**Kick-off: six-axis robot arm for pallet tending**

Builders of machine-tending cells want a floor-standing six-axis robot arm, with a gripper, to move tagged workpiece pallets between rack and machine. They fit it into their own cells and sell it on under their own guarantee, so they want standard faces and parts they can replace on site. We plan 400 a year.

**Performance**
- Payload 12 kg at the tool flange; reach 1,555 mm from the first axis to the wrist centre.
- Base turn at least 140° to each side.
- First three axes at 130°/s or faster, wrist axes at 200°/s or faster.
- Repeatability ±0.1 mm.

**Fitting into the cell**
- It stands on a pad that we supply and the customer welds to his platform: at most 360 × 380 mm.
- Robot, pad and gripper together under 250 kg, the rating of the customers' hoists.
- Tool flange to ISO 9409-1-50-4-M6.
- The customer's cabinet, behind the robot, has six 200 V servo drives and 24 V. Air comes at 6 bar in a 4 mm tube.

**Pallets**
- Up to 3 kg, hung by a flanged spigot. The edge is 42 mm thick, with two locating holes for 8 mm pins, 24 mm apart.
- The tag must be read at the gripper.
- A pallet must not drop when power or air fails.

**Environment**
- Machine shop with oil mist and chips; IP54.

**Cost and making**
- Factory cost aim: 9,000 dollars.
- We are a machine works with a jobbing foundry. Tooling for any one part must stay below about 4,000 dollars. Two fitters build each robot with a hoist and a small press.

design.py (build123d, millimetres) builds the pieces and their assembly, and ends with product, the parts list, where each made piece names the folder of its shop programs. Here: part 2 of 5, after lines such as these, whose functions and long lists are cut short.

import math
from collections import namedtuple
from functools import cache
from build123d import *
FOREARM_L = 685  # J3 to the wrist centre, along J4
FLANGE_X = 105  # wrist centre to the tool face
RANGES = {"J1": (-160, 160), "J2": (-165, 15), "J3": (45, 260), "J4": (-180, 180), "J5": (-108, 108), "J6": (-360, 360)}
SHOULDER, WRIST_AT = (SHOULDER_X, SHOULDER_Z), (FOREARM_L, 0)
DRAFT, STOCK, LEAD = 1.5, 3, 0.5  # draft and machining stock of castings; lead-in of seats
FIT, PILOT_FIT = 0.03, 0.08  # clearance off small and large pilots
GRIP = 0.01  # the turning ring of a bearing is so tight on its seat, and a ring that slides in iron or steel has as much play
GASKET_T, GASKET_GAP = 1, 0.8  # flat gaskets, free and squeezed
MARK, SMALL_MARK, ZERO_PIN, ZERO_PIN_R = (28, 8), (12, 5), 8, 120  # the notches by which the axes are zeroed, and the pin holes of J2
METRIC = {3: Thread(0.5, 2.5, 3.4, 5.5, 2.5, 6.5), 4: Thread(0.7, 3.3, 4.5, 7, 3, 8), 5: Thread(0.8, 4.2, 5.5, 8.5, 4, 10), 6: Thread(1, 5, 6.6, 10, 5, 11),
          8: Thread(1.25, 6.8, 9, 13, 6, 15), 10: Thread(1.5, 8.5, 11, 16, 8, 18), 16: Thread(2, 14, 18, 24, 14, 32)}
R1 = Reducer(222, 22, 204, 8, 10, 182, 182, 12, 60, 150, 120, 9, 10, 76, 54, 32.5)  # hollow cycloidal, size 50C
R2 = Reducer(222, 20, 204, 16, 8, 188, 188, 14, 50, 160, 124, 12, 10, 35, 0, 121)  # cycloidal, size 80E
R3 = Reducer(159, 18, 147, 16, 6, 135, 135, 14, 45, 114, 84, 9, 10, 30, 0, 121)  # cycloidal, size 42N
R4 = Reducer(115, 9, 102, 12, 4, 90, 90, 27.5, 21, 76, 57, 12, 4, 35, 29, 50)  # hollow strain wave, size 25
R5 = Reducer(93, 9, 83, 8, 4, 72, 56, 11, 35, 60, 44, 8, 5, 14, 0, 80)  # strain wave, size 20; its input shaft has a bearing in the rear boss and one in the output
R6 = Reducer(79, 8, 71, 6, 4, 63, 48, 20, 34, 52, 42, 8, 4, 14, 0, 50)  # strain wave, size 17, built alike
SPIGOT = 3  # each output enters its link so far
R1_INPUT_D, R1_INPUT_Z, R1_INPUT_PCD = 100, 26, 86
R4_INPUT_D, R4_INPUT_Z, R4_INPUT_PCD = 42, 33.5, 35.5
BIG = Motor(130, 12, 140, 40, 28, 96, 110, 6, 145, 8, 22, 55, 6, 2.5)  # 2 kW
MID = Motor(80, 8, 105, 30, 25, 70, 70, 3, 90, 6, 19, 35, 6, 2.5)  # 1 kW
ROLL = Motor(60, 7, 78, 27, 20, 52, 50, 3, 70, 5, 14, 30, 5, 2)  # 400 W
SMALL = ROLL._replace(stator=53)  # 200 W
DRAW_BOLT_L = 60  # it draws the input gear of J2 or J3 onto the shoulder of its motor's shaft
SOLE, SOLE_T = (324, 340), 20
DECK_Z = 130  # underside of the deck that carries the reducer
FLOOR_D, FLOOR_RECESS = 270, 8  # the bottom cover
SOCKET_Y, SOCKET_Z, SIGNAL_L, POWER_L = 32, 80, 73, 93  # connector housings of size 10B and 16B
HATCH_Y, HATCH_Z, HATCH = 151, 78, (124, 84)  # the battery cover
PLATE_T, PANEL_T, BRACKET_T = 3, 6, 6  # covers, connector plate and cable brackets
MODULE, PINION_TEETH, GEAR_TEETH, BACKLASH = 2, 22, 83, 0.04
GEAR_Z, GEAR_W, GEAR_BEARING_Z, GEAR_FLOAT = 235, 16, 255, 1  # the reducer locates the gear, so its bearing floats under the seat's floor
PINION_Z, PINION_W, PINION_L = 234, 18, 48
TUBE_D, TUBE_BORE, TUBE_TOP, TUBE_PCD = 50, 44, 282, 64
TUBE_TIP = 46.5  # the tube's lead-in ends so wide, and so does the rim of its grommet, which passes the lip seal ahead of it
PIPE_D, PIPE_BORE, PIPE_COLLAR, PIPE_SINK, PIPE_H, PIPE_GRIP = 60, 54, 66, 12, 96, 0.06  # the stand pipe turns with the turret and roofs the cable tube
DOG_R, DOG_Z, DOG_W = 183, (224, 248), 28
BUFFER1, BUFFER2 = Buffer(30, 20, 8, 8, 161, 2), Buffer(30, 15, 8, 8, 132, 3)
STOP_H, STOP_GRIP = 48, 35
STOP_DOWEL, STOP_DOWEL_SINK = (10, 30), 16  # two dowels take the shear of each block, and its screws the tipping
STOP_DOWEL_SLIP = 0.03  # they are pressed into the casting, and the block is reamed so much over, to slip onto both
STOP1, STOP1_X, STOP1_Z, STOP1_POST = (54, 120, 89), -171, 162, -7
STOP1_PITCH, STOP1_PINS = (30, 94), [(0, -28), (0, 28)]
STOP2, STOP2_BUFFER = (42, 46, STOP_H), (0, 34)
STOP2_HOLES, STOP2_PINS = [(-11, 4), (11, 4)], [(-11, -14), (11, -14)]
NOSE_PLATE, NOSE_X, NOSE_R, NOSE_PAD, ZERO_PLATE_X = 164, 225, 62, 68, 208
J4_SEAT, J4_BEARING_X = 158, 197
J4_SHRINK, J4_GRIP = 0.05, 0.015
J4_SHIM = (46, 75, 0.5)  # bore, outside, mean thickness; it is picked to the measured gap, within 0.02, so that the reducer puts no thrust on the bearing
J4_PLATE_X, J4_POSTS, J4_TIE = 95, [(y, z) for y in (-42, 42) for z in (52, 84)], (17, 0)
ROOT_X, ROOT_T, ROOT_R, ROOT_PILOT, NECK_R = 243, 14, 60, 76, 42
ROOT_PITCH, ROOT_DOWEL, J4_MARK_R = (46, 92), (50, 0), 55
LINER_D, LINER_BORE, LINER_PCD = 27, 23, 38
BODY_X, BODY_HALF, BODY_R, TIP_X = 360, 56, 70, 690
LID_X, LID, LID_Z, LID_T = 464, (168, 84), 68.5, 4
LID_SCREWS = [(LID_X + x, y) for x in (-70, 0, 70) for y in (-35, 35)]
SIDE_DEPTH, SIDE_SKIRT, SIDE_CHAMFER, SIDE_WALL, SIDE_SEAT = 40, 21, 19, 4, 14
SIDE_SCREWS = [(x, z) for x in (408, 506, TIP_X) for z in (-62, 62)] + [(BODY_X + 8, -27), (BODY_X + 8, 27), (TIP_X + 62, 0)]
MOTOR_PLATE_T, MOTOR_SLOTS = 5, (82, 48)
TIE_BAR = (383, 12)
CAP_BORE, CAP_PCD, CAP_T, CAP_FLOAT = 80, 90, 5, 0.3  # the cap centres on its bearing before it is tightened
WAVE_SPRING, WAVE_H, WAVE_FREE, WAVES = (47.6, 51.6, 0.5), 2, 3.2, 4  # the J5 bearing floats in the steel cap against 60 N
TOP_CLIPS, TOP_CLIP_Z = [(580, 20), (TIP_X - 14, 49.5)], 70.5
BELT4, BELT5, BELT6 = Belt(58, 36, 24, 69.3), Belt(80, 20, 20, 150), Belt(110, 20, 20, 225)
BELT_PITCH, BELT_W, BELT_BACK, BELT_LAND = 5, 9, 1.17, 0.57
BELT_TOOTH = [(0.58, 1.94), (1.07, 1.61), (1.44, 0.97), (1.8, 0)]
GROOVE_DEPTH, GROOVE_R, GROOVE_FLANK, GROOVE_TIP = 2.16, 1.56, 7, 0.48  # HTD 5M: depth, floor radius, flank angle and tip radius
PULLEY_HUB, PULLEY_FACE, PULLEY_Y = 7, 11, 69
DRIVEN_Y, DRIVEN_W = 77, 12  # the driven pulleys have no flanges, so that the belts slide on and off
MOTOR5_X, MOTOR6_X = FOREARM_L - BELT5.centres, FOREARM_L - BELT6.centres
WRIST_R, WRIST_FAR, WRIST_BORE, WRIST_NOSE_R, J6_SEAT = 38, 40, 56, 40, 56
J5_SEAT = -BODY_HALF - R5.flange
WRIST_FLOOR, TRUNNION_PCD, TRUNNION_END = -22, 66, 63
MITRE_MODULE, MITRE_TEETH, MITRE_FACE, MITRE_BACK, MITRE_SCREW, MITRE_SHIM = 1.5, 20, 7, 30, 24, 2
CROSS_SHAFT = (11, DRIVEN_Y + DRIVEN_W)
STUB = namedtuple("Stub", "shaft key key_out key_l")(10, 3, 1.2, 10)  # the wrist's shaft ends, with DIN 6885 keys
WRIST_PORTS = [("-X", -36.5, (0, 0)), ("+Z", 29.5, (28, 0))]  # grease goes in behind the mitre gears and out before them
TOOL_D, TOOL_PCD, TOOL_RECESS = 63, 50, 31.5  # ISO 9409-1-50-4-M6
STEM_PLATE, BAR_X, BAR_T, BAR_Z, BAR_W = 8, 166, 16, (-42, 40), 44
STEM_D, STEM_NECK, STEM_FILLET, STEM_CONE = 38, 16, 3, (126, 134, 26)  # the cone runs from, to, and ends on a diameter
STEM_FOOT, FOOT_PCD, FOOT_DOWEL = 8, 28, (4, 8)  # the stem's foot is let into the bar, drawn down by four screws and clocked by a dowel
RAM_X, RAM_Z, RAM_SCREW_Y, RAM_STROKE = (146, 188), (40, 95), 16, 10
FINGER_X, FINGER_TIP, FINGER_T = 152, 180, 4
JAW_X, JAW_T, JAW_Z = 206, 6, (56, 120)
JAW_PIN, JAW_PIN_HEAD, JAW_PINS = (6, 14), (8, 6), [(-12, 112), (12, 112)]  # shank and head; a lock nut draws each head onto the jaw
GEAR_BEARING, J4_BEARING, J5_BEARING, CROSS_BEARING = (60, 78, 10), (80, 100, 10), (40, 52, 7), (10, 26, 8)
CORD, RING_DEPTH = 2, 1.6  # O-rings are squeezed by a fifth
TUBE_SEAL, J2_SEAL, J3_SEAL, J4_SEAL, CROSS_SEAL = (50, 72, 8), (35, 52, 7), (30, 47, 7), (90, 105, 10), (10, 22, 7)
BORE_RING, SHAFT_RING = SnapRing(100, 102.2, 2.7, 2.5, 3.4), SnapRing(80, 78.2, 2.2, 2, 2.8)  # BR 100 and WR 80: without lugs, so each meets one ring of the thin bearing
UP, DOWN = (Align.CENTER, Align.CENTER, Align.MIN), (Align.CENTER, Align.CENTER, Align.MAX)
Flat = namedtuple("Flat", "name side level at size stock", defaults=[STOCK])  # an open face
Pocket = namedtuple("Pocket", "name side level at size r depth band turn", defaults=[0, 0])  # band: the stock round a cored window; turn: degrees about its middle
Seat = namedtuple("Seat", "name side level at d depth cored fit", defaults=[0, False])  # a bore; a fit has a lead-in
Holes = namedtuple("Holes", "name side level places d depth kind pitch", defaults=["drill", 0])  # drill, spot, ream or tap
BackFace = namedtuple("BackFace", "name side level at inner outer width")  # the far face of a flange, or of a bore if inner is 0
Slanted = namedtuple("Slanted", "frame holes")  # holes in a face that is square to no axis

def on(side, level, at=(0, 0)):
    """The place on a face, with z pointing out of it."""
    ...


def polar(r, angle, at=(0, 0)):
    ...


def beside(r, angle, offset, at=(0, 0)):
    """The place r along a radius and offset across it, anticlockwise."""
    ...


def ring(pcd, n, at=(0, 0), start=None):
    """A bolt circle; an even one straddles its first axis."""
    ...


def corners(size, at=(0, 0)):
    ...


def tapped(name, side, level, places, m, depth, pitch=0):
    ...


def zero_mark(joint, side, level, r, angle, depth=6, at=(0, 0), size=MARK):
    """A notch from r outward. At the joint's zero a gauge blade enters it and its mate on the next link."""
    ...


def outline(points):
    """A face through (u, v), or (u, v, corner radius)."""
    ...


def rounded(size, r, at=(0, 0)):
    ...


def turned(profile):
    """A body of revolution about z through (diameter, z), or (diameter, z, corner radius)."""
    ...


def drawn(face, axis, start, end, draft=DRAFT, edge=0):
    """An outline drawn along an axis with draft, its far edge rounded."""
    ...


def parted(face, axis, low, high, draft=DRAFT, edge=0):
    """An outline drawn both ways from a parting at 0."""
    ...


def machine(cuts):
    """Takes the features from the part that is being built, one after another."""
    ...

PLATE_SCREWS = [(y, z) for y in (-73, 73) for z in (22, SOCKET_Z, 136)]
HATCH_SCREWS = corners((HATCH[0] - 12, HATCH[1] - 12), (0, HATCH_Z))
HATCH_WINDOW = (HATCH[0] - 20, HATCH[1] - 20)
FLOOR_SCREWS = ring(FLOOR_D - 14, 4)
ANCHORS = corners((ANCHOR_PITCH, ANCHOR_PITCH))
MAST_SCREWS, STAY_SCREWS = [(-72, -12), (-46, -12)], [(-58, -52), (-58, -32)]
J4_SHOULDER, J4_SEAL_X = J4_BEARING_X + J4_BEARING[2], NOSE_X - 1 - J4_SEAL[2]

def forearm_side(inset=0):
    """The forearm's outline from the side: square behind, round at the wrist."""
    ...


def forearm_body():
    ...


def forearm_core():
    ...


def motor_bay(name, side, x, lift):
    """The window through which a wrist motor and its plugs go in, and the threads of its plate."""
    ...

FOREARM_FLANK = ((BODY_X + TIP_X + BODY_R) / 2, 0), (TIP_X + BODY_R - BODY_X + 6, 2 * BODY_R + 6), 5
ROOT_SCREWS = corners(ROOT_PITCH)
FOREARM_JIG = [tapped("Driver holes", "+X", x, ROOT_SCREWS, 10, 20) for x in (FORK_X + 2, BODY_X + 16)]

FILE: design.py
FOREARM_CUTS = [
    Flat("Near flank", "-Y", -BODY_HALF, *FOREARM_FLANK),
    Seat("J5 reducer bore", "-Y", -BODY_HALF, WRIST_AT, R5.body, 15, fit=True),
    tapped("J5 reducer screws", "-Y", -BODY_HALF, ring(R5.pcd, R5.n, WRIST_AT), R5.m, 9),
    *motor_bay("J5", "-Y", MOTOR5_X, -6),
    tapped("Near cover screws", "-Y", -BODY_HALF, SIDE_SCREWS, 4, 8),
    Holes("Near tie bar hole", "-Y", -BODY_HALF, [TIE_BAR], 8, 16),
    Flat("Far flank", "+Y", BODY_HALF, *FOREARM_FLANK),
    Seat("Bearing cap bore", "+Y", BODY_HALF, WRIST_AT, CAP_BORE, 15, fit=True),
    tapped("Bearing cap screws", "+Y", BODY_HALF, ring(CAP_PCD, 6, WRIST_AT), 4, 9),
    *motor_bay("J6", "+Y", MOTOR6_X, 6),
    tapped("Far cover screws", "+Y", BODY_HALF, SIDE_SCREWS, 4, 8),
    Holes("Far tie bar hole", "+Y", BODY_HALF, [TIE_BAR], 8, 16),
    Flat("Root face", "-X", ROOT_X, (0, 0), (2 * ROOT_R + 4,) * 2, 4),
    Seat("Root pilot", "-X", ROOT_X, (0, 0), ROOT_PILOT, SPIGOT + 1, 66, True),
    BackFace("Screw face", "-X", ROOT_X + ROOT_T, (0, 0), 2 * NECK_R + 5, 2 * ROOT_R + 4, 5),
    Holes("Root screws", "-X", ROOT_X, ROOT_SCREWS, METRIC[8].clear, ROOT_T + 1),
    Holes("Root dowel", "-X", ROOT_X, [ROOT_DOWEL], 6, 9, "ream"),
    Pocket("Top lid recess", "+Z", LID_Z + STOCK, (LID_X, 0), (LID[0] + 3, LID[1] + 3), 9, STOCK, 26),
    tapped("Top lid screws", "+Z", LID_Z, LID_SCREWS, 4, 12),
    tapped("Clip screws", "+Z", TOP_CLIP_Z, TOP_CLIPS, 6, 12),
    zero_mark("J5", "+Z", BODY_R + 1, 3, 90, 5, (FOREARM_L, -BODY_HALF)),
    Pocket("Bottom lid recess", "-Z", -LID_Z - STOCK, (LID_X, 0), (LID[0] + 3, LID[1] + 3), 9, STOCK, 26),
    tapped("Bottom lid screws", "-Z", -LID_Z, LID_SCREWS, 4, 12),
]


def make_forearm():
    with BuildPart() as forearm:
        add(forearm_body())
        add(forearm_core(), mode=Mode.SUBTRACT)
        machine(FOREARM_CUTS + FOREARM_JIG)
    return forearm.part


@cache
def side_shell(wall):
    rows = ((-STOCK, wall), (SIDE_SKIRT - 0.4 * wall, wall + 0.7), (SIDE_DEPTH - wall, SIDE_CHAMFER + 0.4 * wall))
    with BuildPart() as shell:
        loft([Pos(0, 0, z) * forearm_side(inset) for z, inset in rows], ruled=True)
        fillet(shell.edges().filter_by(lambda e: (e @ 0).Z > 0 and abs((e @ 0).Z - (e @ 1).Z) < 1), 3 if wall else 5)
    return shell.part


@cache
def side_cover_core():
    with BuildPart() as core:
        add(side_shell(SIDE_WALL))
        boss = drawn(rounded((24, 11), 5.4, (6.5, 0)), "Z", -STOCK, SIDE_DEPTH, -2.5)
        for x, y in SIDE_SCREWS:
            add(Pos(x, y) * Rot(0, 0, math.copysign(90, y) if abs(y) > BODY_R / 2 else 180 * (x < LID_X)) * boss, mode=Mode.SUBTRACT)
    return core.part


SIDE_COVER_CUTS = [
    Flat("Joint face", "-Z", 0, *FOREARM_FLANK[:2]),
    Holes("Screw holes", "-Z", 0, SIDE_SCREWS, METRIC[4].clear, SIDE_SEAT + 1),
    Holes("Counterbores", "+Z", 36, SIDE_SCREWS, METRIC[4].spot, 36 - SIDE_SEAT, "spot"),
]


def make_side_cover():
    with BuildPart() as cover:
        add(side_shell(0))
        add(side_cover_core(), mode=Mode.SUBTRACT)
        machine(SIDE_COVER_CUTS)
    return cover.part


J5_FACE = J5_SEAT + R5.out_z


@cache
def wrist_body():
    with BuildPart() as body:
        with Locations(on("+Y", 0)):
            Cylinder(WRIST_R, 100)
        add(parted(outline([(-50, J5_FACE - 6.5), (50, J5_FACE - 6.5), (50, WRIST_FAR + 3.5), (-50, WRIST_FAR + 3.5)]), "Z", -50, 50), mode=Mode.INTERSECT)
        add(on("+X", 0) * turned([(0, 0), (60, 0), (64, 38, 3), (2 * WRIST_NOSE_R, 42, 2), (2 * WRIST_NOSE_R, J6_SEAT + 5), (0, J6_SEAT + 5)]))
        add(parted(outline(corners((2 * J6_SEAT + 7, 120))), "Z", -50, 50), mode=Mode.INTERSECT)
    return body.part


@cache
def wrist_core():
    with BuildPart() as core:
        add(on("+Y", 0) * turned([(0, WRIST_FLOOR + STOCK), (WRIST_BORE - 6, WRIST_FLOOR + STOCK, 3), (WRIST_BORE - 6, 70), (0, 71)]))
        add(on("+X", 0) * turned([(0, 0), (30, 0), (38, 30), (38, 86), (0, 87)]))
    return core.part


WRIST_CUTS = [
    Seat("Trunnion face", "+Y", WRIST_FAR + 4, (0, 0), 2 * WRIST_R + 2, 4, 46),
    Seat("Gear room", "+Y", WRIST_FAR, (0, 0), WRIST_BORE, WRIST_FAR - WRIST_FLOOR, fit=True),
    tapped("Trunnion screws", "+Y", WRIST_FAR, ring(TRUNNION_PCD, 6), 4, 10),
    Seat("Reducer face", "-Y", J5_FACE - 7, (0, 0), 2 * WRIST_R + 2, 7 - SPIGOT),
    Seat("J5 output seat", "-Y", J5_FACE - SPIGOT, (0, 0), R5.out_d, SPIGOT, fit=True),
    Holes("J5 output screws", "-Y", J5_FACE, ring(R5.out_pcd, R5.out_n), METRIC[5].clear, 9),
    zero_mark("J5", "-Y", J5_FACE - SPIGOT, WRIST_R - 5, 90),
    Flat("Nose", "+X", J6_SEAT, (0, 0), (2 * WRIST_NOSE_R + 4,) * 2, 4),
    Seat("J6 pilot", "+X", J6_SEAT, (0, 0), R6.pilot, R6.depth + 2, 36, True),
    Seat("Mitre gear way", "+X", J6_SEAT - R6.depth - 2, (0, 0), 43, 18, 34),
    tapped("J6 reducer screws", "+X", J6_SEAT, ring(R6.pcd, R6.n, start=0), R6.m, 10),
    zero_mark("J6", "+X", J6_SEAT, WRIST_NOSE_R - 4, 270, size=SMALL_MARK),
    *(Holes("Grease port face", side, level + math.copysign(4, level), [at], 16, 4, "spot") for side, level, at in WRIST_PORTS),
    *(tapped("Grease port", side, level, [at], 10, 12, 1) for side, level, at in WRIST_PORTS),
]


def make_wrist_body():
    with BuildPart() as wrist:
        add(wrist_body())
        add(wrist_core(), mode=Mode.SUBTRACT)
        machine(WRIST_CUTS)
    return wrist.part


# ================================================================ turned pieces: steps of (diameter, from, to), outside and inside
Round = namedtuple("Round", "outside inside")
KEY_PLAY = 0.3


def contour(steps, inside=False):
    """The profile along the steps, with every standing edge chamfered. A fourth number ends a step on another diameter."""
    out, sign = [], -1 if inside else 1
    for k, (d, z0, z1, *cone) in enumerate(steps):
        before = out[-1][0] if out else -sign * math.inf
        after = steps[k + 1][0] if k + 1 < len(steps) else -sign * math.inf
        if cone or not d:
            out += [(d, z0), (cone[0] if cone else d, z1)]
            continue
        edge = d - sign * 2 * LEAD
        out += [(edge, z0), (d, z0 + LEAD)] if sign * (d - before) > 1 else [(d, z0)]
        out += [(d, z1 - LEAD), (edge, z1)] if sign * (d - after) > 1 else [(d, z1)]
    return [p for k, p in enumerate(out) if not k or p != out[k - 1]]


def blank(shape):
    inside = shape.inside or [(0, shape.outside[0][1], shape.outside[-1][2])]
    profile = contour(shape.outside) + contour(inside, True)[::-1]
    return turned(profile)


def spur_outline(teeth):
    """Involute teeth of 20 degrees, one of them on x."""
    pitch, angle = MODULE * teeth / 2, math.radians(20)
    base, root, tip = pitch * math.cos(angle), pitch - 1.25 * MODULE, pitch + MODULE
    start = max(base, root)

    def half(r):
        at = math.acos(base / r)
        return math.degrees((math.pi * MODULE / 2 - BACKLASH) / (2 * pitch) + math.tan(angle) - angle - math.tan(at) + at)

    radii = (start, (start + tip) / 2, tip)
    with BuildSketch() as gear:
        with BuildLine():
            for k in range(teeth):
                mid = 360 * k / teeth
                for s in (-1, 1):
                    ThreePointArc([polar(r, mid + s * half(r)) for r in radii])
                    if start > root:
                        Line(polar(root, mid + s * half(start)), polar(start, mid + s * half(start)))
                Line(polar(tip, mid - half(tip)), polar(tip, mid + half(tip)))
                Line(polar(root, mid + half(start)), polar(root, mid + 360 / teeth - half(start)))
        make_face()
    return gear.sketch


TUBE_L = TUBE_TOP - DECK_Z
# This and the other shafts that enter a lip seal have the lead-in cone of DIN 3760.
CABLE_TUBE = Round([(76, -4, 0), (TUBE_D - FIT, 0, TUBE_L - 6), (TUBE_D - FIT, TUBE_L - 6, TUBE_L, TUBE_TIP)], [(TUBE_BORE, -4, TUBE_L)])
TUBE_GROOVE = (46.8, 9.5, 3)  # diameter, from, width
CABLE_TUBE_CUTS = [Holes("Screw holes", "-Z", -4, ring(TUBE_PCD, 4), METRIC[4].clear, 5)]


def ring_groove(d, z, width):
    return turned([(d, z), (d + 2 * CORD, z), (d + 2 * CORD, z + width), (d, z + width)])


def make_cable_tube():
    with BuildPart() as tube:
        add(blank(CABLE_TUBE))
        add(ring_groove(*TUBE_GROOVE), mode=Mode.SUBTRACT)
        machine(CABLE_TUBE_CUTS)
    return tube.part


PIPE_ROOF = PIPE_H - 10
STAND_PIPE = Round([(PIPE_D + PIPE_GRIP, -PIPE_SINK, 0), (PIPE_COLLAR, 0, 4), (PIPE_D, 4, PIPE_H)], [(PIPE_BORE, -PIPE_SINK, PIPE_ROOF), (30.5, PIPE_ROOF, PIPE_H)])
STAND_PIPE_CUTS = [tapped("Gland thread", "+Z", PIPE_H, [(0, 0)], 32, 13, 1.5)]


def make_stand_pipe():
    with BuildPart() as pipe:
        add(blank(STAND_PIPE))
        machine(STAND_PIPE_CUTS)
    return pipe.part


# Both J1 gears are hobbed last, in quenched and tempered steel
GEAR_SHOULDER = GEAR_BEARING_Z - GEAR_Z
GEAR_H, GEAR_SEAT = GEAR_SHOULDER + GEAR_BEARING[2], 10
CENTRE_GEAR = Round([(MODULE * (GEAR_TEETH + 2), 0, GEAR_W), (65, GEAR_W, GEAR_SHOULDER), (GEAR_BEARING[0] + GRIP, GEAR_SHOULDER, GEAR_H)], [(R1_INPUT_D, 0, SPIGOT), (R1.bore, SPIGOT, GEAR_H)])
CENTRE_GEAR_CUTS = [Holes("Screw holes", "-Z", SPIGOT, ring(R1_INPUT_PCD, 6), METRIC[5].clear, GEAR_W - SPIGOT + 0.5),
                    Holes("Counterbores", "+Z", GEAR_W, ring(R1_INPUT_PCD, 6), METRIC[5].spot, GEAR_W - GEAR_SEAT, "spot")]


def make_centre_gear():
    with BuildPart() as gear:
        add(blank(CENTRE_GEAR))
        extrude(spur_outline(GEAR_TEETH), GEAR_H, both=True, mode=Mode.INTERSECT)
        machine(CENTRE_GEAR_CUTS)
    return gear.part


PINION = Round([(MODULE * (PINION_TEETH + 2), 0, PINION_W), (36, PINION_W, PINION_L)], [(BIG.shaft, 0, PINION_L)])


def keyway(motor, z0, z1, play=KEY_PLAY):
    with BuildPart() as key:
        with Locations((0, 0, z0)):
            Box(motor.shaft / 2 + motor.key_out + play, motor.key, z1 - z0, align=(Align.MIN, Align.CENTER, Align.MIN))
    return key.part


def make_pinion():
    with BuildPart() as pinion:
        add(blank(PINION))
        extrude(spur_outline(PINION_TEETH), PINION_L, both=True, mode=Mode.INTERSECT)
        add(keyway(BIG, 0, PINION_L), mode=Mode.SUBTRACT)
    return pinion.part


J4_FACE = J4_SEAT + R4.out_z
J4_SOCKET, J4_FLOOR = J4_FACE + J4_SHIM[2], J4_FACE + 10
J4_JOURNAL, J4_COLLAR, J4_CONE = J4_BEARING[0] + J4_GRIP, 85, J4_SHOULDER + 1
J4_SHAFT = Round([(J4_JOURNAL, J4_FACE - SPIGOT, J4_SHOULDER), (J4_COLLAR, J4_SHOULDER, J4_CONE), (J4_COLLAR, J4_CONE, J4_CONE + 7, J4_SEAL[0]), (J4_SEAL[0], J4_CONE + 7, NOSE_X + 2),
                  (2 * ROOT_R, NOSE_X + 2, ROOT_X), (ROOT_PILOT - FIT, ROOT_X, ROOT_X + SPIGOT)],
                 [(R4.out_d, J4_FACE - SPIGOT, J4_SOCKET), (LINER_D, J4_SOCKET, J4_FLOOR), (67, J4_FLOOR, ROOT_X + SPIGOT)])
J4_SHAFT_GROOVE = (SHAFT_RING.groove, J4_BEARING_X - SHAFT_RING.slot, SHAFT_RING.slot)
J4_SHAFT_CUTS = [tapped("Forearm screws", "+Z", ROOT_X, ROOT_SCREWS, 8, 19), Holes("Forearm dowel", "+Z", ROOT_X, [ROOT_DOWEL], 6, 8, "ream"), zero_mark("J4", "+Z", ROOT_X, J4_MARK_R, 180, 16.5),
                 Holes("Output screws", "-Z", J4_SOCKET, ring(R4.out_pcd, R4.out_n), METRIC[4].clear, 11), tapped("Liner screws", "-Z", J4_SOCKET, ring(LINER_PCD, 3), 3, 11)]


def make_j4_shaft():
    with BuildPart() as shaft:
        add(blank(J4_SHAFT))
        add(ring_groove(*J4_SHAFT_GROOVE), mode=Mode.SUBTRACT)
        machine(J4_SHAFT_CUTS)
    return shaft.part


LINER = Round([(LINER_D - 0.2, 106, J4_FLOOR), (46, J4_FLOOR, J4_FLOOR + 3)], [(LINER_BORE, 106, J4_FLOOR + 3)])
LINER_CUTS = [Holes("Screw holes", "+Z", J4_FLOOR + 3, ring(LINER_PCD, 3), METRIC[3].clear, 4)]


def make_cable_liner():
    with BuildPart() as liner:
        add(blank(LINER))
        machine(LINER_CUTS)
    return liner.part


def pulley_d(teeth):
    return round(teeth * BELT_PITCH / math.pi - 2 * BELT_LAND, 2)


def groove_side(teeth, offset=0):
    """One side of a groove that lies on x, or of a path offset from it: the middle of the floor, both ends of the flank, and where the tip radius meets the rim."""
    rim, (cos, sin) = pulley_d(teeth) / 2, polar(1, GROOVE_FLANK)
    floor, across = (rim - GROOVE_DEPTH + GROOVE_R, 0), GROOVE_R + GROOVE_TIP
    flank = math.sqrt((rim - GROOVE_TIP) ** 2 - (across - floor[0] * sin) ** 2) - floor[0] * cos
    x, y = beside(flank, GROOVE_FLANK, across, floor)
    return [polar(GROOVE_R - offset, 180, floor), *(beside(s, GROOVE_FLANK, GROOVE_R - offset, floor) for s in (0, flank)), polar(rim + offset, math.degrees(math.atan2(y, x)))]


def grooves(teeth):
    bottom, root, top, lip = groove_side(teeth)
    with BuildSketch() as groove:
        with BuildLine():
            flank = Line(root, top)
            TangentArc(top, lip, tangent=flank % 1)
            Polyline(lip, (lip[0] + 1, lip[1]), (lip[0] + 1, 0))
            mirror(about=Plane.XZ)
            ThreePointArc(root, bottom, (root[0], -root[1]))
        make_face()
    with BuildSketch() as sketch, PolarLocations(0, teeth, 180 / teeth):
        add(groove.sketch)
    return sketch.sketch


HOLLOW_PULLEY = Round([(pulley_d(BELT4.driven), 0, PULLEY_FACE)], [(R4.bore, 0, PULLEY_FACE - SPIGOT), (R4_INPUT_D, PULLEY_FACE - SPIGOT, PULLEY_FACE)])
HOLLOW_PULLEY_CUTS = [Holes("Screw holes", "-Z", 0, ring(R4_INPUT_PCD, 6), METRIC[3].clear, PULLEY_FACE - SPIGOT + 0.5)]


def make_hollow_pulley():
    with BuildPart() as pulley:
        add(blank(HOLLOW_PULLEY))
        extrude(grooves(BELT4.driven), PULLEY_FACE, mode=Mode.SUBTRACT)
        machine(HOLLOW_PULLEY_CUTS)
    return pulley.part


TRUNNION_START, TRUNNION_SEAT = WRIST_FAR - CROSS_BEARING[2], WRIST_FAR + 8
TRUNNION = Round([(WRIST_BORE - FIT, TRUNNION_START, WRIST_FAR), (2 * WRIST_R, WRIST_FAR, TRUNNION_SEAT), (44, TRUNNION_SEAT, BODY_HALF), (J5_BEARING[0] + GRIP, BODY_HALF, TRUNNION_END)],
                 [(CROSS_BEARING[1] + GRIP, TRUNNION_START, WRIST_FAR), (CROSS_SEAL[1], WRIST_FAR, TRUNNION_SEAT), (18, TRUNNION_SEAT, TRUNNION_SEAT + 3),
                  (22, TRUNNION_SEAT + 3, TRUNNION_END - CROSS_BEARING[2]), (CROSS_BEARING[1] + GRIP, TRUNNION_END - CROSS_BEARING[2], TRUNNION_END)])
TRUNNION_GROOVE = (WRIST_BORE - 2 * RING_DEPTH, TRUNNION_START + 2, 3)
TRUNNION_CUTS = [Holes("Screw holes", "+Z", TRUNNION_SEAT, ring(TRUNNION_PCD, 6), METRIC[4].clear, 8.5)]


def make_trunnion():
    with BuildPart() as trunnion:
        add(blank(TRUNNION))
        add(ring_groove(*TRUNNION_GROOVE), mode=Mode.SUBTRACT)
        machine(TRUNNION_CUTS)
    return trunnion.part


CAP_END, CAP_LIP = BODY_HALF + CAP_T, TRUNNION_END + WAVE_H
BEARING_CAP = Round([(CAP_BORE - CAP_FLOAT, BODY_HALF - SPIGOT, BODY_HALF), (100, BODY_HALF, CAP_END), (62, CAP_END, CAP_LIP + 2)],
                    [(J5_BEARING[1] + GRIP, BODY_HALF - SPIGOT, CAP_LIP), (45, CAP_LIP, CAP_LIP + 2)])
BEARING_CAP_CUTS = [Holes("Screw holes", "+Z", CAP_END, ring(CAP_PCD, 6), METRIC[4].clear, CAP_T + 0.5)]


def make_bearing_cap():
    with BuildPart() as cap:
        add(blank(BEARING_CAP))
        machine(BEARING_CAP_CUTS)
    return cap.part


PULLEY_SCREW, DRIVEN_SCREW = PULLEY_HUB / 2, DRIVEN_W / 2  # each set screw bears on a key
KEY_TOP = STUB.shaft / 2 + STUB.key_out


def key_seat(z):
    return Pocket("Key seat", "+X", STUB.shaft / 2, (0, z), (STUB.key_l, STUB.key), STUB.key / 2, STUB.key - STUB.key_out, turn=90)


CROSS = Round([(8.5, CROSS_SHAFT[0], CROSS_SHAFT[0] + 2, STUB.shaft), (STUB.shaft, CROSS_SHAFT[0] + 2, TRUNNION_START), (CROSS_BEARING[0] + GRIP, TRUNNION_START, TRUNNION_END),
               (STUB.shaft, TRUNNION_END, CROSS_SHAFT[1])], [])
CROSS_CUTS = [key_seat(MITRE_SCREW), key_seat(DRIVEN_Y + DRIVEN_SCREW)]


def make_cross_shaft():
    with BuildPart() as shaft:
        add(blank(CROSS))
        machine(CROSS_CUTS)
    return shaft.part


J6_FACE = J6_SEAT + R6.out_z
TOOL_FLOOR, TOOL_DOWEL = FLANGE_X - 6, polar(TOOL_PCD / 2, 90)

TOOL_FLANGE = Round([(TOOL_D, J6_FACE - SPIGOT, FLANGE_X)], [(R6.out_d, J6_FACE - SPIGOT, J6_FACE), (18, J6_FACE, TOOL_FLOOR), (TOOL_RECESS, TOOL_FLOOR, FLANGE_X)])
TOOL_FLANGE_CUTS = [Holes("Output screws", "+Z", FLANGE_X, ring(R6.out_pcd, R6.out_n), METRIC[4].clear, FLANGE_X - J6_FACE + 0.5),
                    Holes("Counterbores", "+Z", FLANGE_X, ring(R6.out_pcd, R6.out_n), METRIC[4].spot, FLANGE_X - TOOL_FLOOR, "spot"),
                    tapped("Tool screws", "+Z", FLANGE_X, ring(TOOL_PCD, 4), 6, 10), Holes("Tool dowel", "+Z", FLANGE_X, [TOOL_DOWEL], 6, 8, "ream"),
                    zero_mark("J6", "+Z", FLANGE_X, TOOL_D / 2 - 3.5, 270, 8, size=SMALL_MARK)]


def make_tool_flange():
    with BuildPart() as flange:
        add(blank(TOOL_FLANGE))
        machine(TOOL_FLANGE_CUTS)
    return flange.part


STEM_SEAT, BAR_MID = FLANGE_X + STEM_PLATE, BAR_X + BAR_T / 2
STEM_END, FOOT_SCREWS, FOOT_PIN, BAR_CLIP = BAR_X + STEM_FOOT, ring(FOOT_PCD, 4), (0, -FOOT_PCD / 2), (0, 31)
STEM = Round([(TOOL_RECESS - FIT, FLANGE_X - 4, FLANGE_X), (61, FLANGE_X, STEM_SEAT), (STEM_D - FIT, STEM_SEAT, STEM_END)], [])
STEM_WAIST = [(STEM_D, STEM_CONE[0]), (STEM_CONE[2], STEM_CONE[1]), (STEM_NECK, STEM_CONE[1], STEM_FILLET), (STEM_NECK, BAR_X, STEM_FILLET), (STEM_D, BAR_X)]
STEM_CUTS = [Holes("Screw holes", "-Z", FLANGE_X, ring(TOOL_PCD, 4), METRIC[6].clear, STEM_PLATE + 1), Holes("Dowel hole", "-Z", FLANGE_X, [TOOL_DOWEL], 6, 4.5, "ream"),
             tapped("Foot screws", "+Z", STEM_END, FOOT_SCREWS, 5, STEM_FOOT + 2), Holes("Foot dowel", "+Z", STEM_END, [FOOT_PIN], FOOT_DOWEL[0], FOOT_DOWEL[1] / 2, "ream")]


def make_gripper_stem():
    with BuildPart() as stem:
        add(blank(STEM))
        add(turned(STEM_WAIST), mode=Mode.SUBTRACT)
        machine(STEM_CUTS)
    return stem.part


# ================================================================ pieces milled from bar
def stop_foot(screws, pins):
    return [Holes("Screw holes", "-Z", 0, screws, METRIC[10].clear, STOP_GRIP + 1), Holes("Dowel holes", "-Z", 0, pins, STOP_DOWEL[0] + STOP_DOWEL_SLIP, STOP_DOWEL[1] - STOP_DOWEL_SINK + 1, "ream"),
            Holes("Counterbores", "+Z", STOP_H, screws, METRIC[10].spot, STOP_H - STOP_GRIP, "spot")]


STOP1_BLOCK, STOP2_BLOCK = (((-x / 2, -y / 2, 0), (x / 2, y / 2, z)) for x, y, z in (STOP1, STOP2))
# The J1 stop's post is a wedge, each side of which lies parallel to the turret's dog as that meets its buffer.
STOP1_ANGLE, STOP1_OFFSET = RANGES["J1"][1] + BUFFER1.overrun, DOG_W / 2 + BUFFER1.h
STOP1_FACES = [Pos(-STOP1_X, 0, -STOP1_Z) * Rot(0, 0, s * STOP1_ANGLE) * on(side, s * STOP1_OFFSET, (BUFFER1.r, sum(DOG_Z) / 2)) for s, side in ((1, "-Y"), (-1, "+Y"))]
STOP1_CUTS = [Pocket("Step", "+Z", STOP1[2], (STOP1_POST - 13, 0), (26, STOP1[1] + 24), 11, STOP1[2] - STOP_H),
              *(Pocket("Buffer face", "+Z", STOP1[2], beside(BUFFER1.r, s * STOP1_ANGLE, s * (STOP1_OFFSET - 25), (-STOP1_X, 0)), (72, 50), 11, STOP1[2] - STOP_H, turn=s * STOP1_ANGLE) for s in (1, -1)),
              *stop_foot(corners(STOP1_PITCH), STOP1_PINS)]
STOP1_JIG = [Slanted(face, tapped("Buffer thread", "+Z", 0, [(0, 0)], BUFFER1.m, BUFFER1.stud + 2)) for face in STOP1_FACES]
STOP2_CUTS = [*stop_foot(STOP2_HOLES, STOP2_PINS), tapped("Buffer thread", "+Y", STOP2[1] / 2, [STOP2_BUFFER], BUFFER2.m, BUFFER2.stud + 2)]
BAR_BLOCK = ((BAR_X, -BAR_W / 2, BAR_Z[0]), (BAR_X + BAR_T, BAR_W / 2, BAR_Z[1]))
RAM_SCREWS = [(BAR_MID, s * RAM_SCREW_Y) for s in (-1, 1)]
BAR_CUTS = [Seat("Stem seat", "-X", BAR_X, (0, 0), STEM_D, STEM_FOOT, fit=True), Holes("Foot screws", "-X", STEM_END, FOOT_SCREWS, METRIC[5].clear, BAR_T - STEM_FOOT + 0.5),
            Holes("Foot dowel", "-X", STEM_END, [FOOT_PIN], FOOT_DOWEL[0], FOOT_DOWEL[1] / 2 + 0.5, "ream"),
            Holes("Hose clip screw", "-X", BAR_X, [BAR_CLIP], METRIC[6].clear, BAR_T + 0.5), Holes("Counterbore", "+X", BAR_X + BAR_T, [BAR_CLIP], METRIC[6].spot, BAR_T / 2, "spot"),
            tapped("Cylinder screws", "+Z", BAR_Z[1], RAM_SCREWS, 5, 13), tapped("Read head thread", "-Z", BAR_Z[0], [(BAR_MID, 0)], 8, 13)]


def bar(block):
    low, high = map(Vector, block)
    return Solid.make_box(*(high - low), Plane(low))


def make_j1_stop():
    with BuildPart() as stop:
        add(bar(STOP1_BLOCK))
        machine(STOP1_CUTS + STOP1_JIG)
    return stop.part


def make_j2_stop():
    with BuildPart() as stop:
        add(bar(STOP2_BLOCK))
        machine(STOP2_CUTS)
    return stop.part


def make_gripper_bar():
    with BuildPart() as beam:
        add(bar(BAR_BLOCK))
        machine(BAR_CUTS)
    return beam.part


# ================================================================ sheet metal; threads are (size, places), drilled after cutting
def pierced(face, *holes):
    """An outline less round holes, given as (diameter, places)."""
    with BuildSketch() as sketch:
        add(face)
        for d, places in holes:
            with Locations(*places):
                Circle(d / 2, mode=Mode.SUBTRACT)
    return sketch.sketch


def plate(face, t, threads=()):
    with BuildPart() as sheet:
        extrude(pierced(face, *threads), t, dir=(0, 0, 1))
    return sheet.part


Angle = namedtuple("Angle", "t span foot upright")  # the foot lies on z = 0, the upright's back on y = 0; span is the bend along x


def bent(angle):
    t, (x0, x1) = angle.t, angle.span
    with BuildPart() as bracket:
        extrude(angle.foot, t, dir=(0, 0, 1))
        extrude(Plane.XZ * angle.upright, t, dir=(0, -1, 0))
        with BuildSketch(Plane.YZ.offset(x0)):
            with Locations((-2 * t, 2 * t)):
                Circle(2 * t)
                Circle(t, mode=Mode.SUBTRACT)
                Rectangle(2 * t, 2 * t, align=(Align.MIN, Align.MAX), mode=Mode.INTERSECT)
        extrude(amount=x1 - x0)
    return bracket.part


SOLE_THREADS = [(16, ANCHORS)]


def sole_plate_flat():
    return rounded(SOLE, 8)


def make_sole_plate():
    return plate(sole_plate_flat(), SOLE_T, SOLE_THREADS)


def socket_screws(length, at=(0, 0)):
    return corners((32, length + 10), at)


SOCKETS = {SIGNAL_L: (-SOCKET_Y, SOCKET_Z), POWER_L: (SOCKET_Y, SOCKET_Z)}  # of two sizes, so that the hoods can't be swapped
SOCKET_HOLES = [p for length, at in SOCKETS.items() for p in socket_screws(length, at)]
AIR_INLET, EARTH_STUD = (0, 122), (0, 40)
CONNECTOR_THREADS = [(4, SOCKET_HOLES), (5, [EARTH_STUD]), (12, [AIR_INLET])]


def connector_plate_flat():
    with BuildSketch() as flat:
        add(pierced(rounded((162, 140), 6, (0, SOCKET_Z - 1)), (METRIC[5].clear, PLATE_SCREWS)))
        for length, at in SOCKETS.items():  # cut-outs for size 10B and 16B bulkhead housings
            add(rounded((35, length - 7), 2, at), mode=Mode.SUBTRACT)
    return flat.sketch


def make_connector_plate():
    return plate(connector_plate_flat(), PANEL_T, CONNECTOR_THREADS)


BOARD, BOARD_AT, BOARD_SCREWS, BOARD_LIFT, CELL_CLIP, CELL = (40, 52, 1.6), (27, 0), (32, 44), 8, (-23, 0), (14.5, 50)
HATCH_THREADS = [(3, [*corners(BOARD_SCREWS, BOARD_AT), CELL_CLIP])]


def battery_cover_flat():
    return pierced(rounded(HATCH, 7), (METRIC[4].clear, [(x, z - HATCH_Z) for x, z in HATCH_SCREWS]))


def make_battery_cover():
    return plate(battery_cover_flat(), PLATE_T, HATCH_THREADS)


def battery_gasket_flat():
    with BuildSketch() as flat:
        add(battery_cover_flat())
        add(rounded(HATCH_WINDOW, 11), mode=Mode.SUBTRACT)
    return flat.sketch


def make_battery_gasket():
    return plate(battery_gasket_flat(), GASKET_T)


def side_gasket_flat():
    with BuildSketch() as flat:
        add(pierced(forearm_side(), (METRIC[4].clear, SIDE_SCREWS)))
        add(forearm_side(13), mode=Mode.SUBTRACT)
    return flat.sketch


def make_side_gasket():
    return plate(side_gasket_flat(), GASKET_T)


def make_encoder_board():
    return plate(pierced(rounded(BOARD[:2], 2), (3.2, corners(BOARD_SCREWS))), BOARD[2])


def bottom_cover_flat():
    return pierced(Face(Wire.make_circle(FLOOR_D / 2)), (METRIC[4].clear, FLOOR_SCREWS))


def make_bottom_cover():
    return plate(bottom_cover_flat(), PLATE_T)


RATING_PLATE, SERIAL_PLATE, ELBOW_PLATE, ZERO_PLATE, LABEL_T = (100, 58), (62, 44), (28, 18), (16, 10), 0.8


def label_flat(size):
    return rounded(size, 3)


def make_rating_plate():
    return plate(label_flat(RATING_PLATE), LABEL_T)


def make_serial_plate():
    return plate(label_flat(SERIAL_PLATE), LABEL_T)


def make_elbow_plate():
    return plate(label_flat(ELBOW_PLATE), LABEL_T)


def make_zero_plate():
    return plate(label_flat(ZERO_PLATE), LABEL_T)


def lid_flat():
    return pierced(rounded(LID, 8, (LID_X, 0)), (METRIC[4].clear, LID_SCREWS))


def make_forearm_lid():
    return plate(lid_flat(), LID_T)


WRIST_PLATE_THREADS = [(SMALL.m, ring(SMALL.pcd, 4))]
J4_MOTOR_AT = (0, BELT4.centres)
J4_PLATE_THREADS = [(ROLL.m, ring(ROLL.pcd, 4, J4_MOTOR_AT) + [J4_TIE])]


def wrist_motor_plate_flat():
    with BuildSketch() as flat:
        add(pierced(rounded((100, 68), 6), (SMALL.pilot + 0.3, [(0, 0)])))
        with Locations(*corners(MOTOR_SLOTS)):  # the slots tension the belt
            SlotOverall(8, 5, mode=Mode.SUBTRACT)
    return flat.sketch


def make_wrist_motor_plate():
    return plate(wrist_motor_plate_flat(), MOTOR_PLATE_T, WRIST_PLATE_THREADS)


def j4_motor_plate_flat():
    with BuildSketch() as flat:
        add(pierced(outline([(-50, 36, 6), (10, 36, 4), (10, -8, 5), (26, -8, 5), (34, 36, 4), (50, 36, 6), (50, 100, 10), (-50, 100, 10)]), (ROLL.pilot + 0.3, [J4_MOTOR_AT])))
        with Locations(*J4_POSTS):  # the slots tension the belt
            SlotOverall(9, METRIC[5].clear, 90, mode=Mode.SUBTRACT)
    return flat.sketch


def make_j4_motor_plate():
    return plate(j4_motor_plate_flat(), MOTOR_PLATE_T, J4_PLATE_THREADS)


MAST_Y, STAY_X, STAY_GLAND, STAY_EYE, STAY_HOLE = 18.5, -89, (-135, 86), (-167, 24), 32.5
MAST_CLIPS = [(-88, 145), (-58, 194)]
GUARD_POSTS, GUARD_POST_L = [(-42, 100), (-42, 118)], 50
MAST_JIG = [tapped("Guard posts", "-Y", -BRACKET_T, GUARD_POSTS, 5, BRACKET_T + 2)]


def mast():
    root = 2 * BRACKET_T
    foot = pierced(outline([(-84, -root), (-84, -40, 5), (-34, -40, 5), (-34, -root)]), (METRIC[6].clear, [(x, y - MAST_Y) for x, y in MAST_SCREWS]))
    upright = outline([(-84, root), (-34, root), (-34, 160, 10), (-44, 204, 6), (-70, 204, 6), (-70, 166, 5), (-100, 166, 5), (-100, 135, 5), (-84, 135, 5)])
    return Angle(BRACKET_T, (-84, -34), foot, pierced(upright, (METRIC[6].clear, MAST_CLIPS)))


def make_harness_mast():
    with BuildPart() as bracket:
        add(bent(mast()))
        machine(MAST_JIG)
    return bracket.part


def stay():
    root, (y, z), (eye_y, eye_z) = 2 * BRACKET_T, STAY_GLAND, STAY_EYE
    foot = pierced(outline([(-62, -root), (-62, -41, 5), (-22, -41, 5), (-22, -root)]), (METRIC[6].clear, [(v, STAY_X - u) for u, v in STAY_SCREWS]))
    upright = outline([(-62, root), (-22, root), (-22, 50, 15), (y + 15, z + 26, 15), (y - 26, z + 26, 22), (eye_y - 24, eye_z + 16, 20),
                       (eye_y - 24, eye_z - 24, 20), (eye_y + 24, eye_z - 24, 20), (eye_y + 24, z - 26, 6), (y + 15, z - 26, 20), (-62, 26, 10)])
    return Angle(BRACKET_T, (-62, -22), foot, pierced(upright, (STAY_HOLE, [STAY_GLAND, STAY_EYE])))


def make_conduit_stay():
    return bent(stay())


def loom_guard_flat():
    """It keeps the shoulder's conduits off the loom where that leaves the stand pipe."""
    return pierced(outline([(-88, 85, 6), (22, 85, 6), (38, 120, 10), (38, 185, 5), (12, 185, 10)]), (METRIC[5].clear, GUARD_POSTS))


def make_loom_guard():
    return plate(loom_guard_flat(), PLATE_T)


def j4_shim_flat():
    return pierced(Face(Wire.make_circle(J4_SHIM[1] / 2)), (J4_SHIM[0], [(0, 0)]), (METRIC[R4.out_m].clear, ring(R4.out_pcd, R4.out_n)))


def make_j4_shim():
    return plate(j4_shim_flat(), J4_SHIM[2])


def finger():
    root, half, tip = 2 * FINGER_T, BAR_W / 2 + 2, FINGER_TIP - RAM_Z[1]
    foot = pierced(outline([(-half, -root), (-half, -32, 4), (half, -32, 4), (half, -root)]), (METRIC[5].clear, [(y, FINGER_X - x) for x, y in RAM_SCREWS]))
    fork = outline([(-half, root), (half, root), (half, tip, 5), (10, tip, 4), (10, 36, 9), (-10, 36, 9), (-10, tip, 4), (-half, tip, 5)])
    return Angle(FINGER_T, (-half, half), foot, fork)


def make_gripper_finger():
    return bent(finger())


JAW_SCREWS = [(y, 72) for y in (-12, 12)]


def jaw_flat():
    return pierced(rounded((BAR_W, JAW_Z[1] - JAW_Z[0]), 5, (0, sum(JAW_Z) / 2)), (METRIC[5].clear, JAW_SCREWS))


JAW_JIG = [Holes("Pin holes", "+Z", JAW_T, JAW_PINS, JAW_PIN[0], JAW_T + 1, "ream")]


def make_gripper_jaw():
    with BuildPart() as jaw:
        add(plate(jaw_flat(), JAW_T))
        machine(JAW_JIG)
    return jaw.part


# ================================================================ bought units
def bolt_holes(z, places, d, depth):
    with Locations(*((*at, z) for at in places)):
        Cylinder(d / 2, abs(depth), align=DOWN if depth > 0 else UP, mode=Mode.SUBTRACT)


def hexagon(across, z0, z1):
    with BuildPart() as prism:
        with BuildSketch(Plane.XY.offset(z0)):
            RegularPolygon(across / 2, 6, major_radius=False)
        extrude(amount=z1 - z0)
    return prism.part


CYCLOIDAL = (R1, R2, R3)
RING_Z, RING_SINK = -7, 2 * RING_DEPTH  # the O-rings on their pilots


def eased(d):
    return d - (PILOT_FIT if d > 100 else FIT)


def make_reducer_case(r):
    top, race = r.out_z - SPIGOT - 1, r.out_d + 0.8
    pilot, body = eased(r.pilot), eased(r.body)
    groove = [(pilot, RING_Z - 1.4), (r.pilot - RING_SINK, RING_Z - 1.4), (r.pilot - RING_SINK, RING_Z + 1.4), (pilot, RING_Z + 1.4)]
    rear = [(race, -r.depth)] if r in CYCLOIDAL else [(race, 2), (r.shaft + 0.8, 2), (r.shaft + 0.8, -r.depth)]
    with BuildPart() as case:
        add(turned([*rear, (r.pilot - 1.6, -r.depth), (pilot, 0.8 - r.depth), *groove * (r in (*CYCLOIDAL, R6)), (pilot, 0), (r.od, 0), (r.od, r.flange - 0.5), (r.od - 1, r.flange),
                    (body, r.flange), (body, top - 0.8), (r.body - 1.6, top), (race, top)]))
        bolt_holes(r.flange, ring(r.pcd, r.n), METRIC[r.m].clear, r.flange)
    return case.part


def make_reducer_output(r):
    low, room = -r.depth if r in CYCLOIDAL else 2.3, r.shaft + 0.8
    middle = [(r.bore, r.out_z), (r.bore, r.out_z - 2), (room, r.out_z - 2)]
    with BuildPart() as output:
        add(turned([(room, low), (eased(r.out_d), low), (eased(r.out_d), r.out_z - 0.5), (r.out_d - 1, r.out_z), *middle]))
        bolt_holes(r.out_z, ring(r.out_pcd, r.out_n), r.out_m, 2 * r.out_m)
        if r == R1:  # grease passes through the bearings of its three cranks
            bolt_holes(r.out_z, ring(90, 3), 6, r.out_z - low)
    return output.part


def make_hollow_input(r, d, end, thick, pcd, m):
    with BuildPart() as shaft:
        add(turned([(r.bore, -end), (d - 1, -end), (eased(d), 0.5 - end), (eased(d), thick - end), (r.shaft, thick - end), (r.shaft, r.out_z - 2.4), (r.bore, r.out_z - 2.4)]))
        bolt_holes(-end, ring(pcd, 6), m, 0.5 - thick)
    return shaft.part


def draw_bolt_seat(motor):
    return motor.shaft_l + DRAW_BOLT_L - 2 * motor.m


def make_input_gear(r, motor, gap):
    """The cycloidal reducer's input gear, bored, keyed and drilled for the draw bolt of the motor that stands gap behind the seat; its teeth aren't drawn."""
    start, floor, seat, tip = motor.pilot_h + 2 - gap, motor.shaft_l + 1 - gap, draw_bolt_seat(motor) - gap, r.out_z - 3
    bore, bolt = motor.shaft + GRIP, METRIC[motor.m]
    with BuildPart() as gear:
        add(turned([(bore, start + 0.3), (bore + 0.6, start), (r.shaft - 1, start), (r.shaft, start + 0.5), (r.shaft, tip - 5), (r.shaft - 3, tip),
                    (bolt.spot, tip), (bolt.spot, seat), (bolt.clear, seat), (bolt.clear, floor), (bore, floor)]))
        add(keyway(motor, start, floor), mode=Mode.SUBTRACT)
    return gear.part


def make_input_shaft(r, shoulder, key, end):
    """Its shoulder, the middle of its key and its end lie so far behind the seat."""
    with BuildPart() as shaft:
        add(turned([(0, -end), (STUB.shaft - 1, -end), (STUB.shaft, 0.5 - end), (STUB.shaft, -shoulder), (r.shaft, -shoulder), (r.shaft, r.out_z - 2.4), (0, r.out_z - 2.4)]))
        machine([key_seat(-key)])
    return shaft.part


def make_key():
    return plate(rounded((STUB.key_l, STUB.key), STUB.key / 2), STUB.key)


def motor_section(m):
    with BuildSketch() as section:
        Rectangle(m.square, m.square)
        notch = m.square / 2 - m.pcd / 2 / math.sqrt(2) + METRIC[m.m].spot / 2 + 1
        with Locations(*corners((m.square, m.square))):
            RectangleRounded(2 * notch, 2 * notch, METRIC[m.m].spot / 2, mode=Mode.SUBTRACT)
    return section.sketch


def motor_sockets(m):
    """Mouth and width of the power socket and of the encoder socket; the plugs come out along x."""
    widths = {BIG: (28, 16), MID: (22, 16)}.get(m, (12, 12))
    places = -m.stator - m.brake / 2, -m.stator - m.brake - m.encoder / 2
    flanks = m.square / 2, (m.cap if m in (BIG, MID) else m.square) / 2
    return [(Vector(0.75 * w, flank + w / 2 + (m in (BIG, MID)), z), w) for w, z, flank in zip(widths, places, flanks)]


def motor_socket(m, which):
    mouth, w = motor_sockets(m)[which]
    with BuildPart() as socket:
        with Locations((0, mouth.Y + w / 2, mouth.Z)):
            Box(w if m in (BIG, MID) else 1.5 * w, w + 5, max(w, 16), align=(Align.CENTER, Align.MAX, Align.CENTER))
        with Locations(Plane(mouth, z_dir=(1, 0, 0))):
            Cylinder(w / 2 - 2, w / 2, align=DOWN)
    return socket.part


def make_motor_stator(m):
    journal, room = m.shaft + 3.8, 0.55 * m.square + 1
    with BuildPart() as stator:
        extrude(motor_section(m), -m.stator)
        extrude(rounded((m.square, m.square), m.square / 16), -m.flange)
        Cylinder(eased(m.pilot) / 2, m.pilot_h, align=UP)
        bolt_holes(0, ring(m.pcd, 4), METRIC[m.m].clear, m.flange)
        add(turned([(0, m.pilot_h), (journal, m.pilot_h), (journal, -m.flange - 4), (room, -m.flange - 4), (room, 6 - m.stator), (journal, 6 - m.stator), (journal, -m.stator), (0, -m.stator)]), mode=Mode.SUBTRACT)
    return stator.part


def make_motor_rotor(m):
    journal, core, disc, tail = m.shaft + 3, 0.55 * m.square, -m.stator - 1, -m.stator - m.brake - m.encoder / 2
    with BuildPart() as rotor:
        add(turned([(0, m.shaft_l), (m.shaft - 1, m.shaft_l), (m.shaft, m.shaft_l - 0.5), (m.shaft, m.pilot_h + 2), (journal, m.pilot_h + 2), (journal, -m.flange - 4.4), (core, -m.flange - 4.4),
                    (core, 6.4 - m.stator), (journal, 6.4 - m.stator), (journal, disc), (core, disc), (core, disc - 4), (9, disc - 4), (9, tail), (0, tail)]))
        add(keyway(m, m.pilot_h + 8, m.shaft_l - 2, 0))
        bolt_holes(m.shaft_l, [(0, 0)], m.m, 2.5 * m.m)
    return rotor.part


def make_motor_brake(m):
    with BuildPart() as brake:
        extrude(Plane.XY.offset(-m.stator) * motor_section(m), -m.brake)
        add(motor_socket(m, 0))
        bolt_holes(-m.stator, [(0, 0)], 0.55 * m.square + 2, 5.3)
        bolt_holes(-m.stator, [(0, 0)], 10, m.brake)
    return brake.part


def make_motor_encoder(m):
    top = -m.stator - m.brake
    with BuildPart() as encoder:
        add(turned([(0, top), (m.cap, top), (m.cap - 2, top - m.encoder, 4), (0, top - m.encoder)]))
        add(motor_socket(m, 1))
        bolt_holes(top, [(0, 0)], 10, m.encoder / 2 + 0.5)
    return encoder.part


def make_pulley(teeth, motor):
    d, top, bore = pulley_d(teeth), PULLEY_HUB + 1 + PULLEY_FACE, motor.shaft
    with BuildPart() as pulley:
        add(turned([(bore, 0), (30, 0), (30, PULLEY_HUB), (d + 5, PULLEY_HUB), (d + 5, PULLEY_HUB + 1), (d, PULLEY_HUB + 1), (d, top), (d + 5, top), (d + 5, top + 1), (bore, top + 1)]))
        extrude(Plane.XY.offset(top) * grooves(teeth), -PULLEY_FACE, mode=Mode.SUBTRACT)
        add(keyway(motor, 0, top + 1), mode=Mode.SUBTRACT)
        with Locations(on("+X", 0, (0, PULLEY_SCREW))):
            Cylinder(2, 16, align=UP, mode=Mode.SUBTRACT)
    return pulley.part


def make_driven_pulley(teeth):
    with BuildPart() as pulley:
        add(blank(Round([(pulley_d(teeth), 0, DRIVEN_W)], [(STUB.shaft, 0, DRIVEN_W)])))
        extrude(grooves(teeth), DRIVEN_W, mode=Mode.SUBTRACT)
        add(keyway(STUB, 0, DRIVEN_W), mode=Mode.SUBTRACT)
        with Locations(on("+X", 0, (0, DRIVEN_SCREW))):
            Cylinder(2, 16, align=UP, mode=Mode.SUBTRACT)
    return pulley.part


def make_belt(belt):
    """Round the driven pulley at the origin and the driver on x."""
    r1, r2 = (n * BELT_PITCH / (2 * math.pi) for n in (belt.driven, belt.driver))
    lean = math.asin((r1 - r2) / belt.centres)
    first, run = r1 * (math.pi / 2 + lean), belt.centres * math.cos(lean)

    def along(s, h):
        if s <= first + run:
            x, y = polar(r1 + h, 180 - math.degrees(min(s, first) / r1))
            return polar(max(s - first, 0), -math.degrees(lean), (x, y))
        return polar(r2 + h, 90 - math.degrees(lean + (s - first - run) / r2), (belt.centres, 0))

    tooth = [(-u, h) for u, h in BELT_TOOTH[::-1]] + BELT_TOOTH
    upper = [along((k + 0.5) * BELT_PITCH + u, -BELT_LAND - h) for k in range(belt.teeth // 2) for u, h in tooth]
    (x1, y1), (x2, y2) = along(first, BELT_BACK), along(first + run, BELT_BACK)
    with BuildPart() as band:
        with BuildLine() as back:
            Line((x1, y1), (x2, y2))
            ThreePointArc((x2, y2), (belt.centres + r2 + BELT_BACK, 0), (x2, -y2))
            Line((x2, -y2), (x1, -y1))
            ThreePointArc((x1, -y1), (-r1 - BELT_BACK, 0), (x1, y1))
        extrude(Face(back.wire(), [Wire.make_polygon(upper + [(x, -y) for x, y in upper[::-1]])]), BELT_W, dir=(0, 0, 1))
    return band.part


def make_mitre_gear():
    """Straight teeth that run to the apex at the origin; the hub lies toward +z."""
    r = MITRE_MODULE * MITRE_TEETH / 2
    toe, s = 1 - MITRE_FACE / (r * math.sqrt(2)), math.sqrt(0.5)
    tip, root = MITRE_MODULE * s, 1.6 * MITRE_MODULE * s
    flank = [(-1.25, 0.46), (-0.6, 0.62), (0, 0.83), (0.6, 1.13), (1.3, 1.58)]  # height and half width of a gap, in modules
    gap = [Vector(r + h * MITRE_MODULE * s, side * w * MITRE_MODULE, r - h * MITRE_MODULE * s) for side in (1, -1) for h, w in flank[::side]]
    cut = Solid.make_loft([Wire.make_polygon([p * f for p in gap]) for f in (toe - 0.05, 1.05)], True)
    with BuildPart() as gear:
        add(turned([(STUB.shaft, toe * (r + root)), (2 * toe * (r - root), toe * (r + root)), (2 * toe * (r + tip), toe * (r - tip)), (2 * (r + tip), r - tip), (24, 2 * r - 12), (24, MITRE_BACK), (STUB.shaft, MITRE_BACK)]))
        add(keyway(STUB, 0, MITRE_BACK), mode=Mode.SUBTRACT)
        with PolarLocations(0, MITRE_TEETH, 180 / MITRE_TEETH):
            add(cut, mode=Mode.SUBTRACT)
        with Locations(on("+X", 0, (0, MITRE_SCREW))):
            Cylinder(2, 13, align=UP, mode=Mode.SUBTRACT)
    return gear.part


def make_ring(bore, outside, width):
    return turned([(bore, 0), (outside, 0), (outside, width), (bore, width)])


def make_snap_ring(r):
    low, high = sorted((r.groove, r.groove + math.copysign(2 * r.width, r.seat - r.groove)))
    with BuildPart() as snap_ring:
        add(make_ring(low, high, r.t))
        Box(high, 3 * r.width, 3 * r.t, align=(Align.MIN, Align.CENTER, Align.CENTER), mode=Mode.SUBTRACT)
    return snap_ring.part


def make_wave_spring():
    """At its working height."""
    bore, outside, t = WAVE_SPRING
    rise, angles = (WAVE_H - t) / 2, [30 * k / WAVES for k in range(12 * WAVES)]
    rims = [Edge.make_spline([(*polar(d / 2, a), rise + polar(rise, WAVES * a)[0]) for a in angles], periodic=True) for d in (bore, outside)]
    with BuildPart() as spring:
        extrude(Face.make_surface_from_curves(*rims), t, dir=(0, 0, 1))
    return spring.part


def make_tube_grommet(bore=38):
    """Two barbs grip the tube; the lip keeps the harness off its edge."""
    barbs = [p for z in (-10, -5) for p in ((TUBE_BORE - 0.6, z), (TUBE_BORE + 0.8, z + 4), (TUBE_BORE - 0.6, z + 4))]
    return turned([(TUBE_BORE - 5, -10), *barbs, (TUBE_BORE - 0.6, 0), (TUBE_TIP, 0), (TUBE_TIP, 3, 1), (bore, 3, 0.8), (bore, 1), (TUBE_BORE - 5, 1)])


def make_conduit_grommet():
    return turned([(CLIP_D, -BRACKET_T - 5), (STAY_HOLE - 1, -BRACKET_T - 5), (STAY_HOLE + 3, -BRACKET_T), (STAY_HOLE, -BRACKET_T), (STAY_HOLE, 0), (39, 0), (39, 5, 2), (CLIP_D, 5)])


def ball_groove(race, width):
    return [(race, 0.3 * width), (race - width / 5, 0.35 * width), (race - width / 5, 0.65 * width), (race, 0.7 * width)]


def make_inner_ring(bore, outside, width):
    race = bore + 0.32 * (outside - bore)
    return turned([(bore, 0.3), (bore + 0.6, 0), (race, 0), *ball_groove(race, width), (race, width), (bore + 0.6, width), (bore, width - 0.3)])


def make_outer_ring(bore, outside, width):
    """With the balls and shields, which stand back from the faces."""
    race, shield = bore + 0.32 * (outside - bore) + 0.1, outside - 0.32 * (outside - bore)
    return turned([(race, 0.4), (shield, 0.4), (shield, 0), (outside - 0.6, 0), (outside, 0.3), (outside, width - 0.3), (outside - 0.6, width), (shield, width),
                   (shield, width - 0.4), (race, width - 0.4), *ball_groove(race, width)[::-1]])


def make_lip_seal(shaft, outside, width):
    # As fitted; free, the rim is 0.3 larger and the lip 1 smaller
    section = [(0.93, 0), (1, 0.1), (1, 0.9), (0.93, 1), (0.72, 1), (0.72, 0.28), (0.3, 0.28), (0.34, 0.95), (0.2, 0.95), (0, 0.72), (0.18, 0.28), (0.2, 0)]
    return turned([(shaft + a * (outside - shaft), b * width) for a, b in section])


def make_o_ring(groove_d):
    with BuildPart() as o_ring:
        Torus((groove_d + CORD) / 2, CORD / 2)
    return o_ring.part


@cache
def make_screw(m, length):
    head, tip = METRIC[m].head, min(0.12 * m, 0.6)
    with BuildPart() as screw:
        add(turned([(0, -length), (m - 2 * tip, -length), (m, tip - length), (m, 0), (head, 0), (head, 0.9 * m), (0.9 * head, m), (0, m)]))
        add(hexagon(METRIC[m].key, 0.45 * m, m), mode=Mode.SUBTRACT)
    return screw.part


SET_SCREW = 6


def make_set_screw(m, length):
    with BuildPart() as screw:
        add(turned([(0, -length), (m - 0.9, -length), (m, 0.5 - length), (m, 0), (0, 0)]))
        add(hexagon(m / 2, -0.4 * length, 0), mode=Mode.SUBTRACT)
    return screw.part


def make_dowel(d, length):
    return turned([(0, 0), (d - 0.6, 0), (d, 0.6), (d, length - 0.6), (d - 0.6, length), (0, length)])


def make_jaw_pin():
    """Its head stands on z = 0, and has a lead-in cone and a socket for the key that holds it."""
    (m, length), (d, h) = JAW_PIN, JAW_PIN_HEAD
    with BuildPart() as pin:
        add(turned([(0, -length), (m - 1, -length), (m, 0.5 - length), (m, 0), (d, 0), (d, h - 2), (d - 2, h), (0, h)]))
        add(hexagon(3, h - 3, h), mode=Mode.SUBTRACT)
    return pin.part


def make_spring_pin(d, wall, length):
    # As driven in; free, it is half a millimetre larger than its hole
    with BuildPart() as pin:
        with Locations((0, 0, -length / 2)):
            Cylinder(d / 2, length)
            chamfer(pin.edges().filter_by(GeomType.CIRCLE), wall, 0.5 * wall)
            Cylinder(d / 2 - wall, length, mode=Mode.SUBTRACT)
        with Locations((0, -d / 2, -length / 2)):
            Box(0.12 * d, d, length, mode=Mode.SUBTRACT)
    return pin.part


def make_standoff(m, length, stud):
    with BuildPart() as standoff:
        add(hexagon({3: 5.5, 5: 8, 6: 10}[m], 0, length))
        Cylinder(m / 2, stud, align=DOWN)
        bolt_holes(length, [(0, 0)], m, 2.4 * m)
    return standoff.part
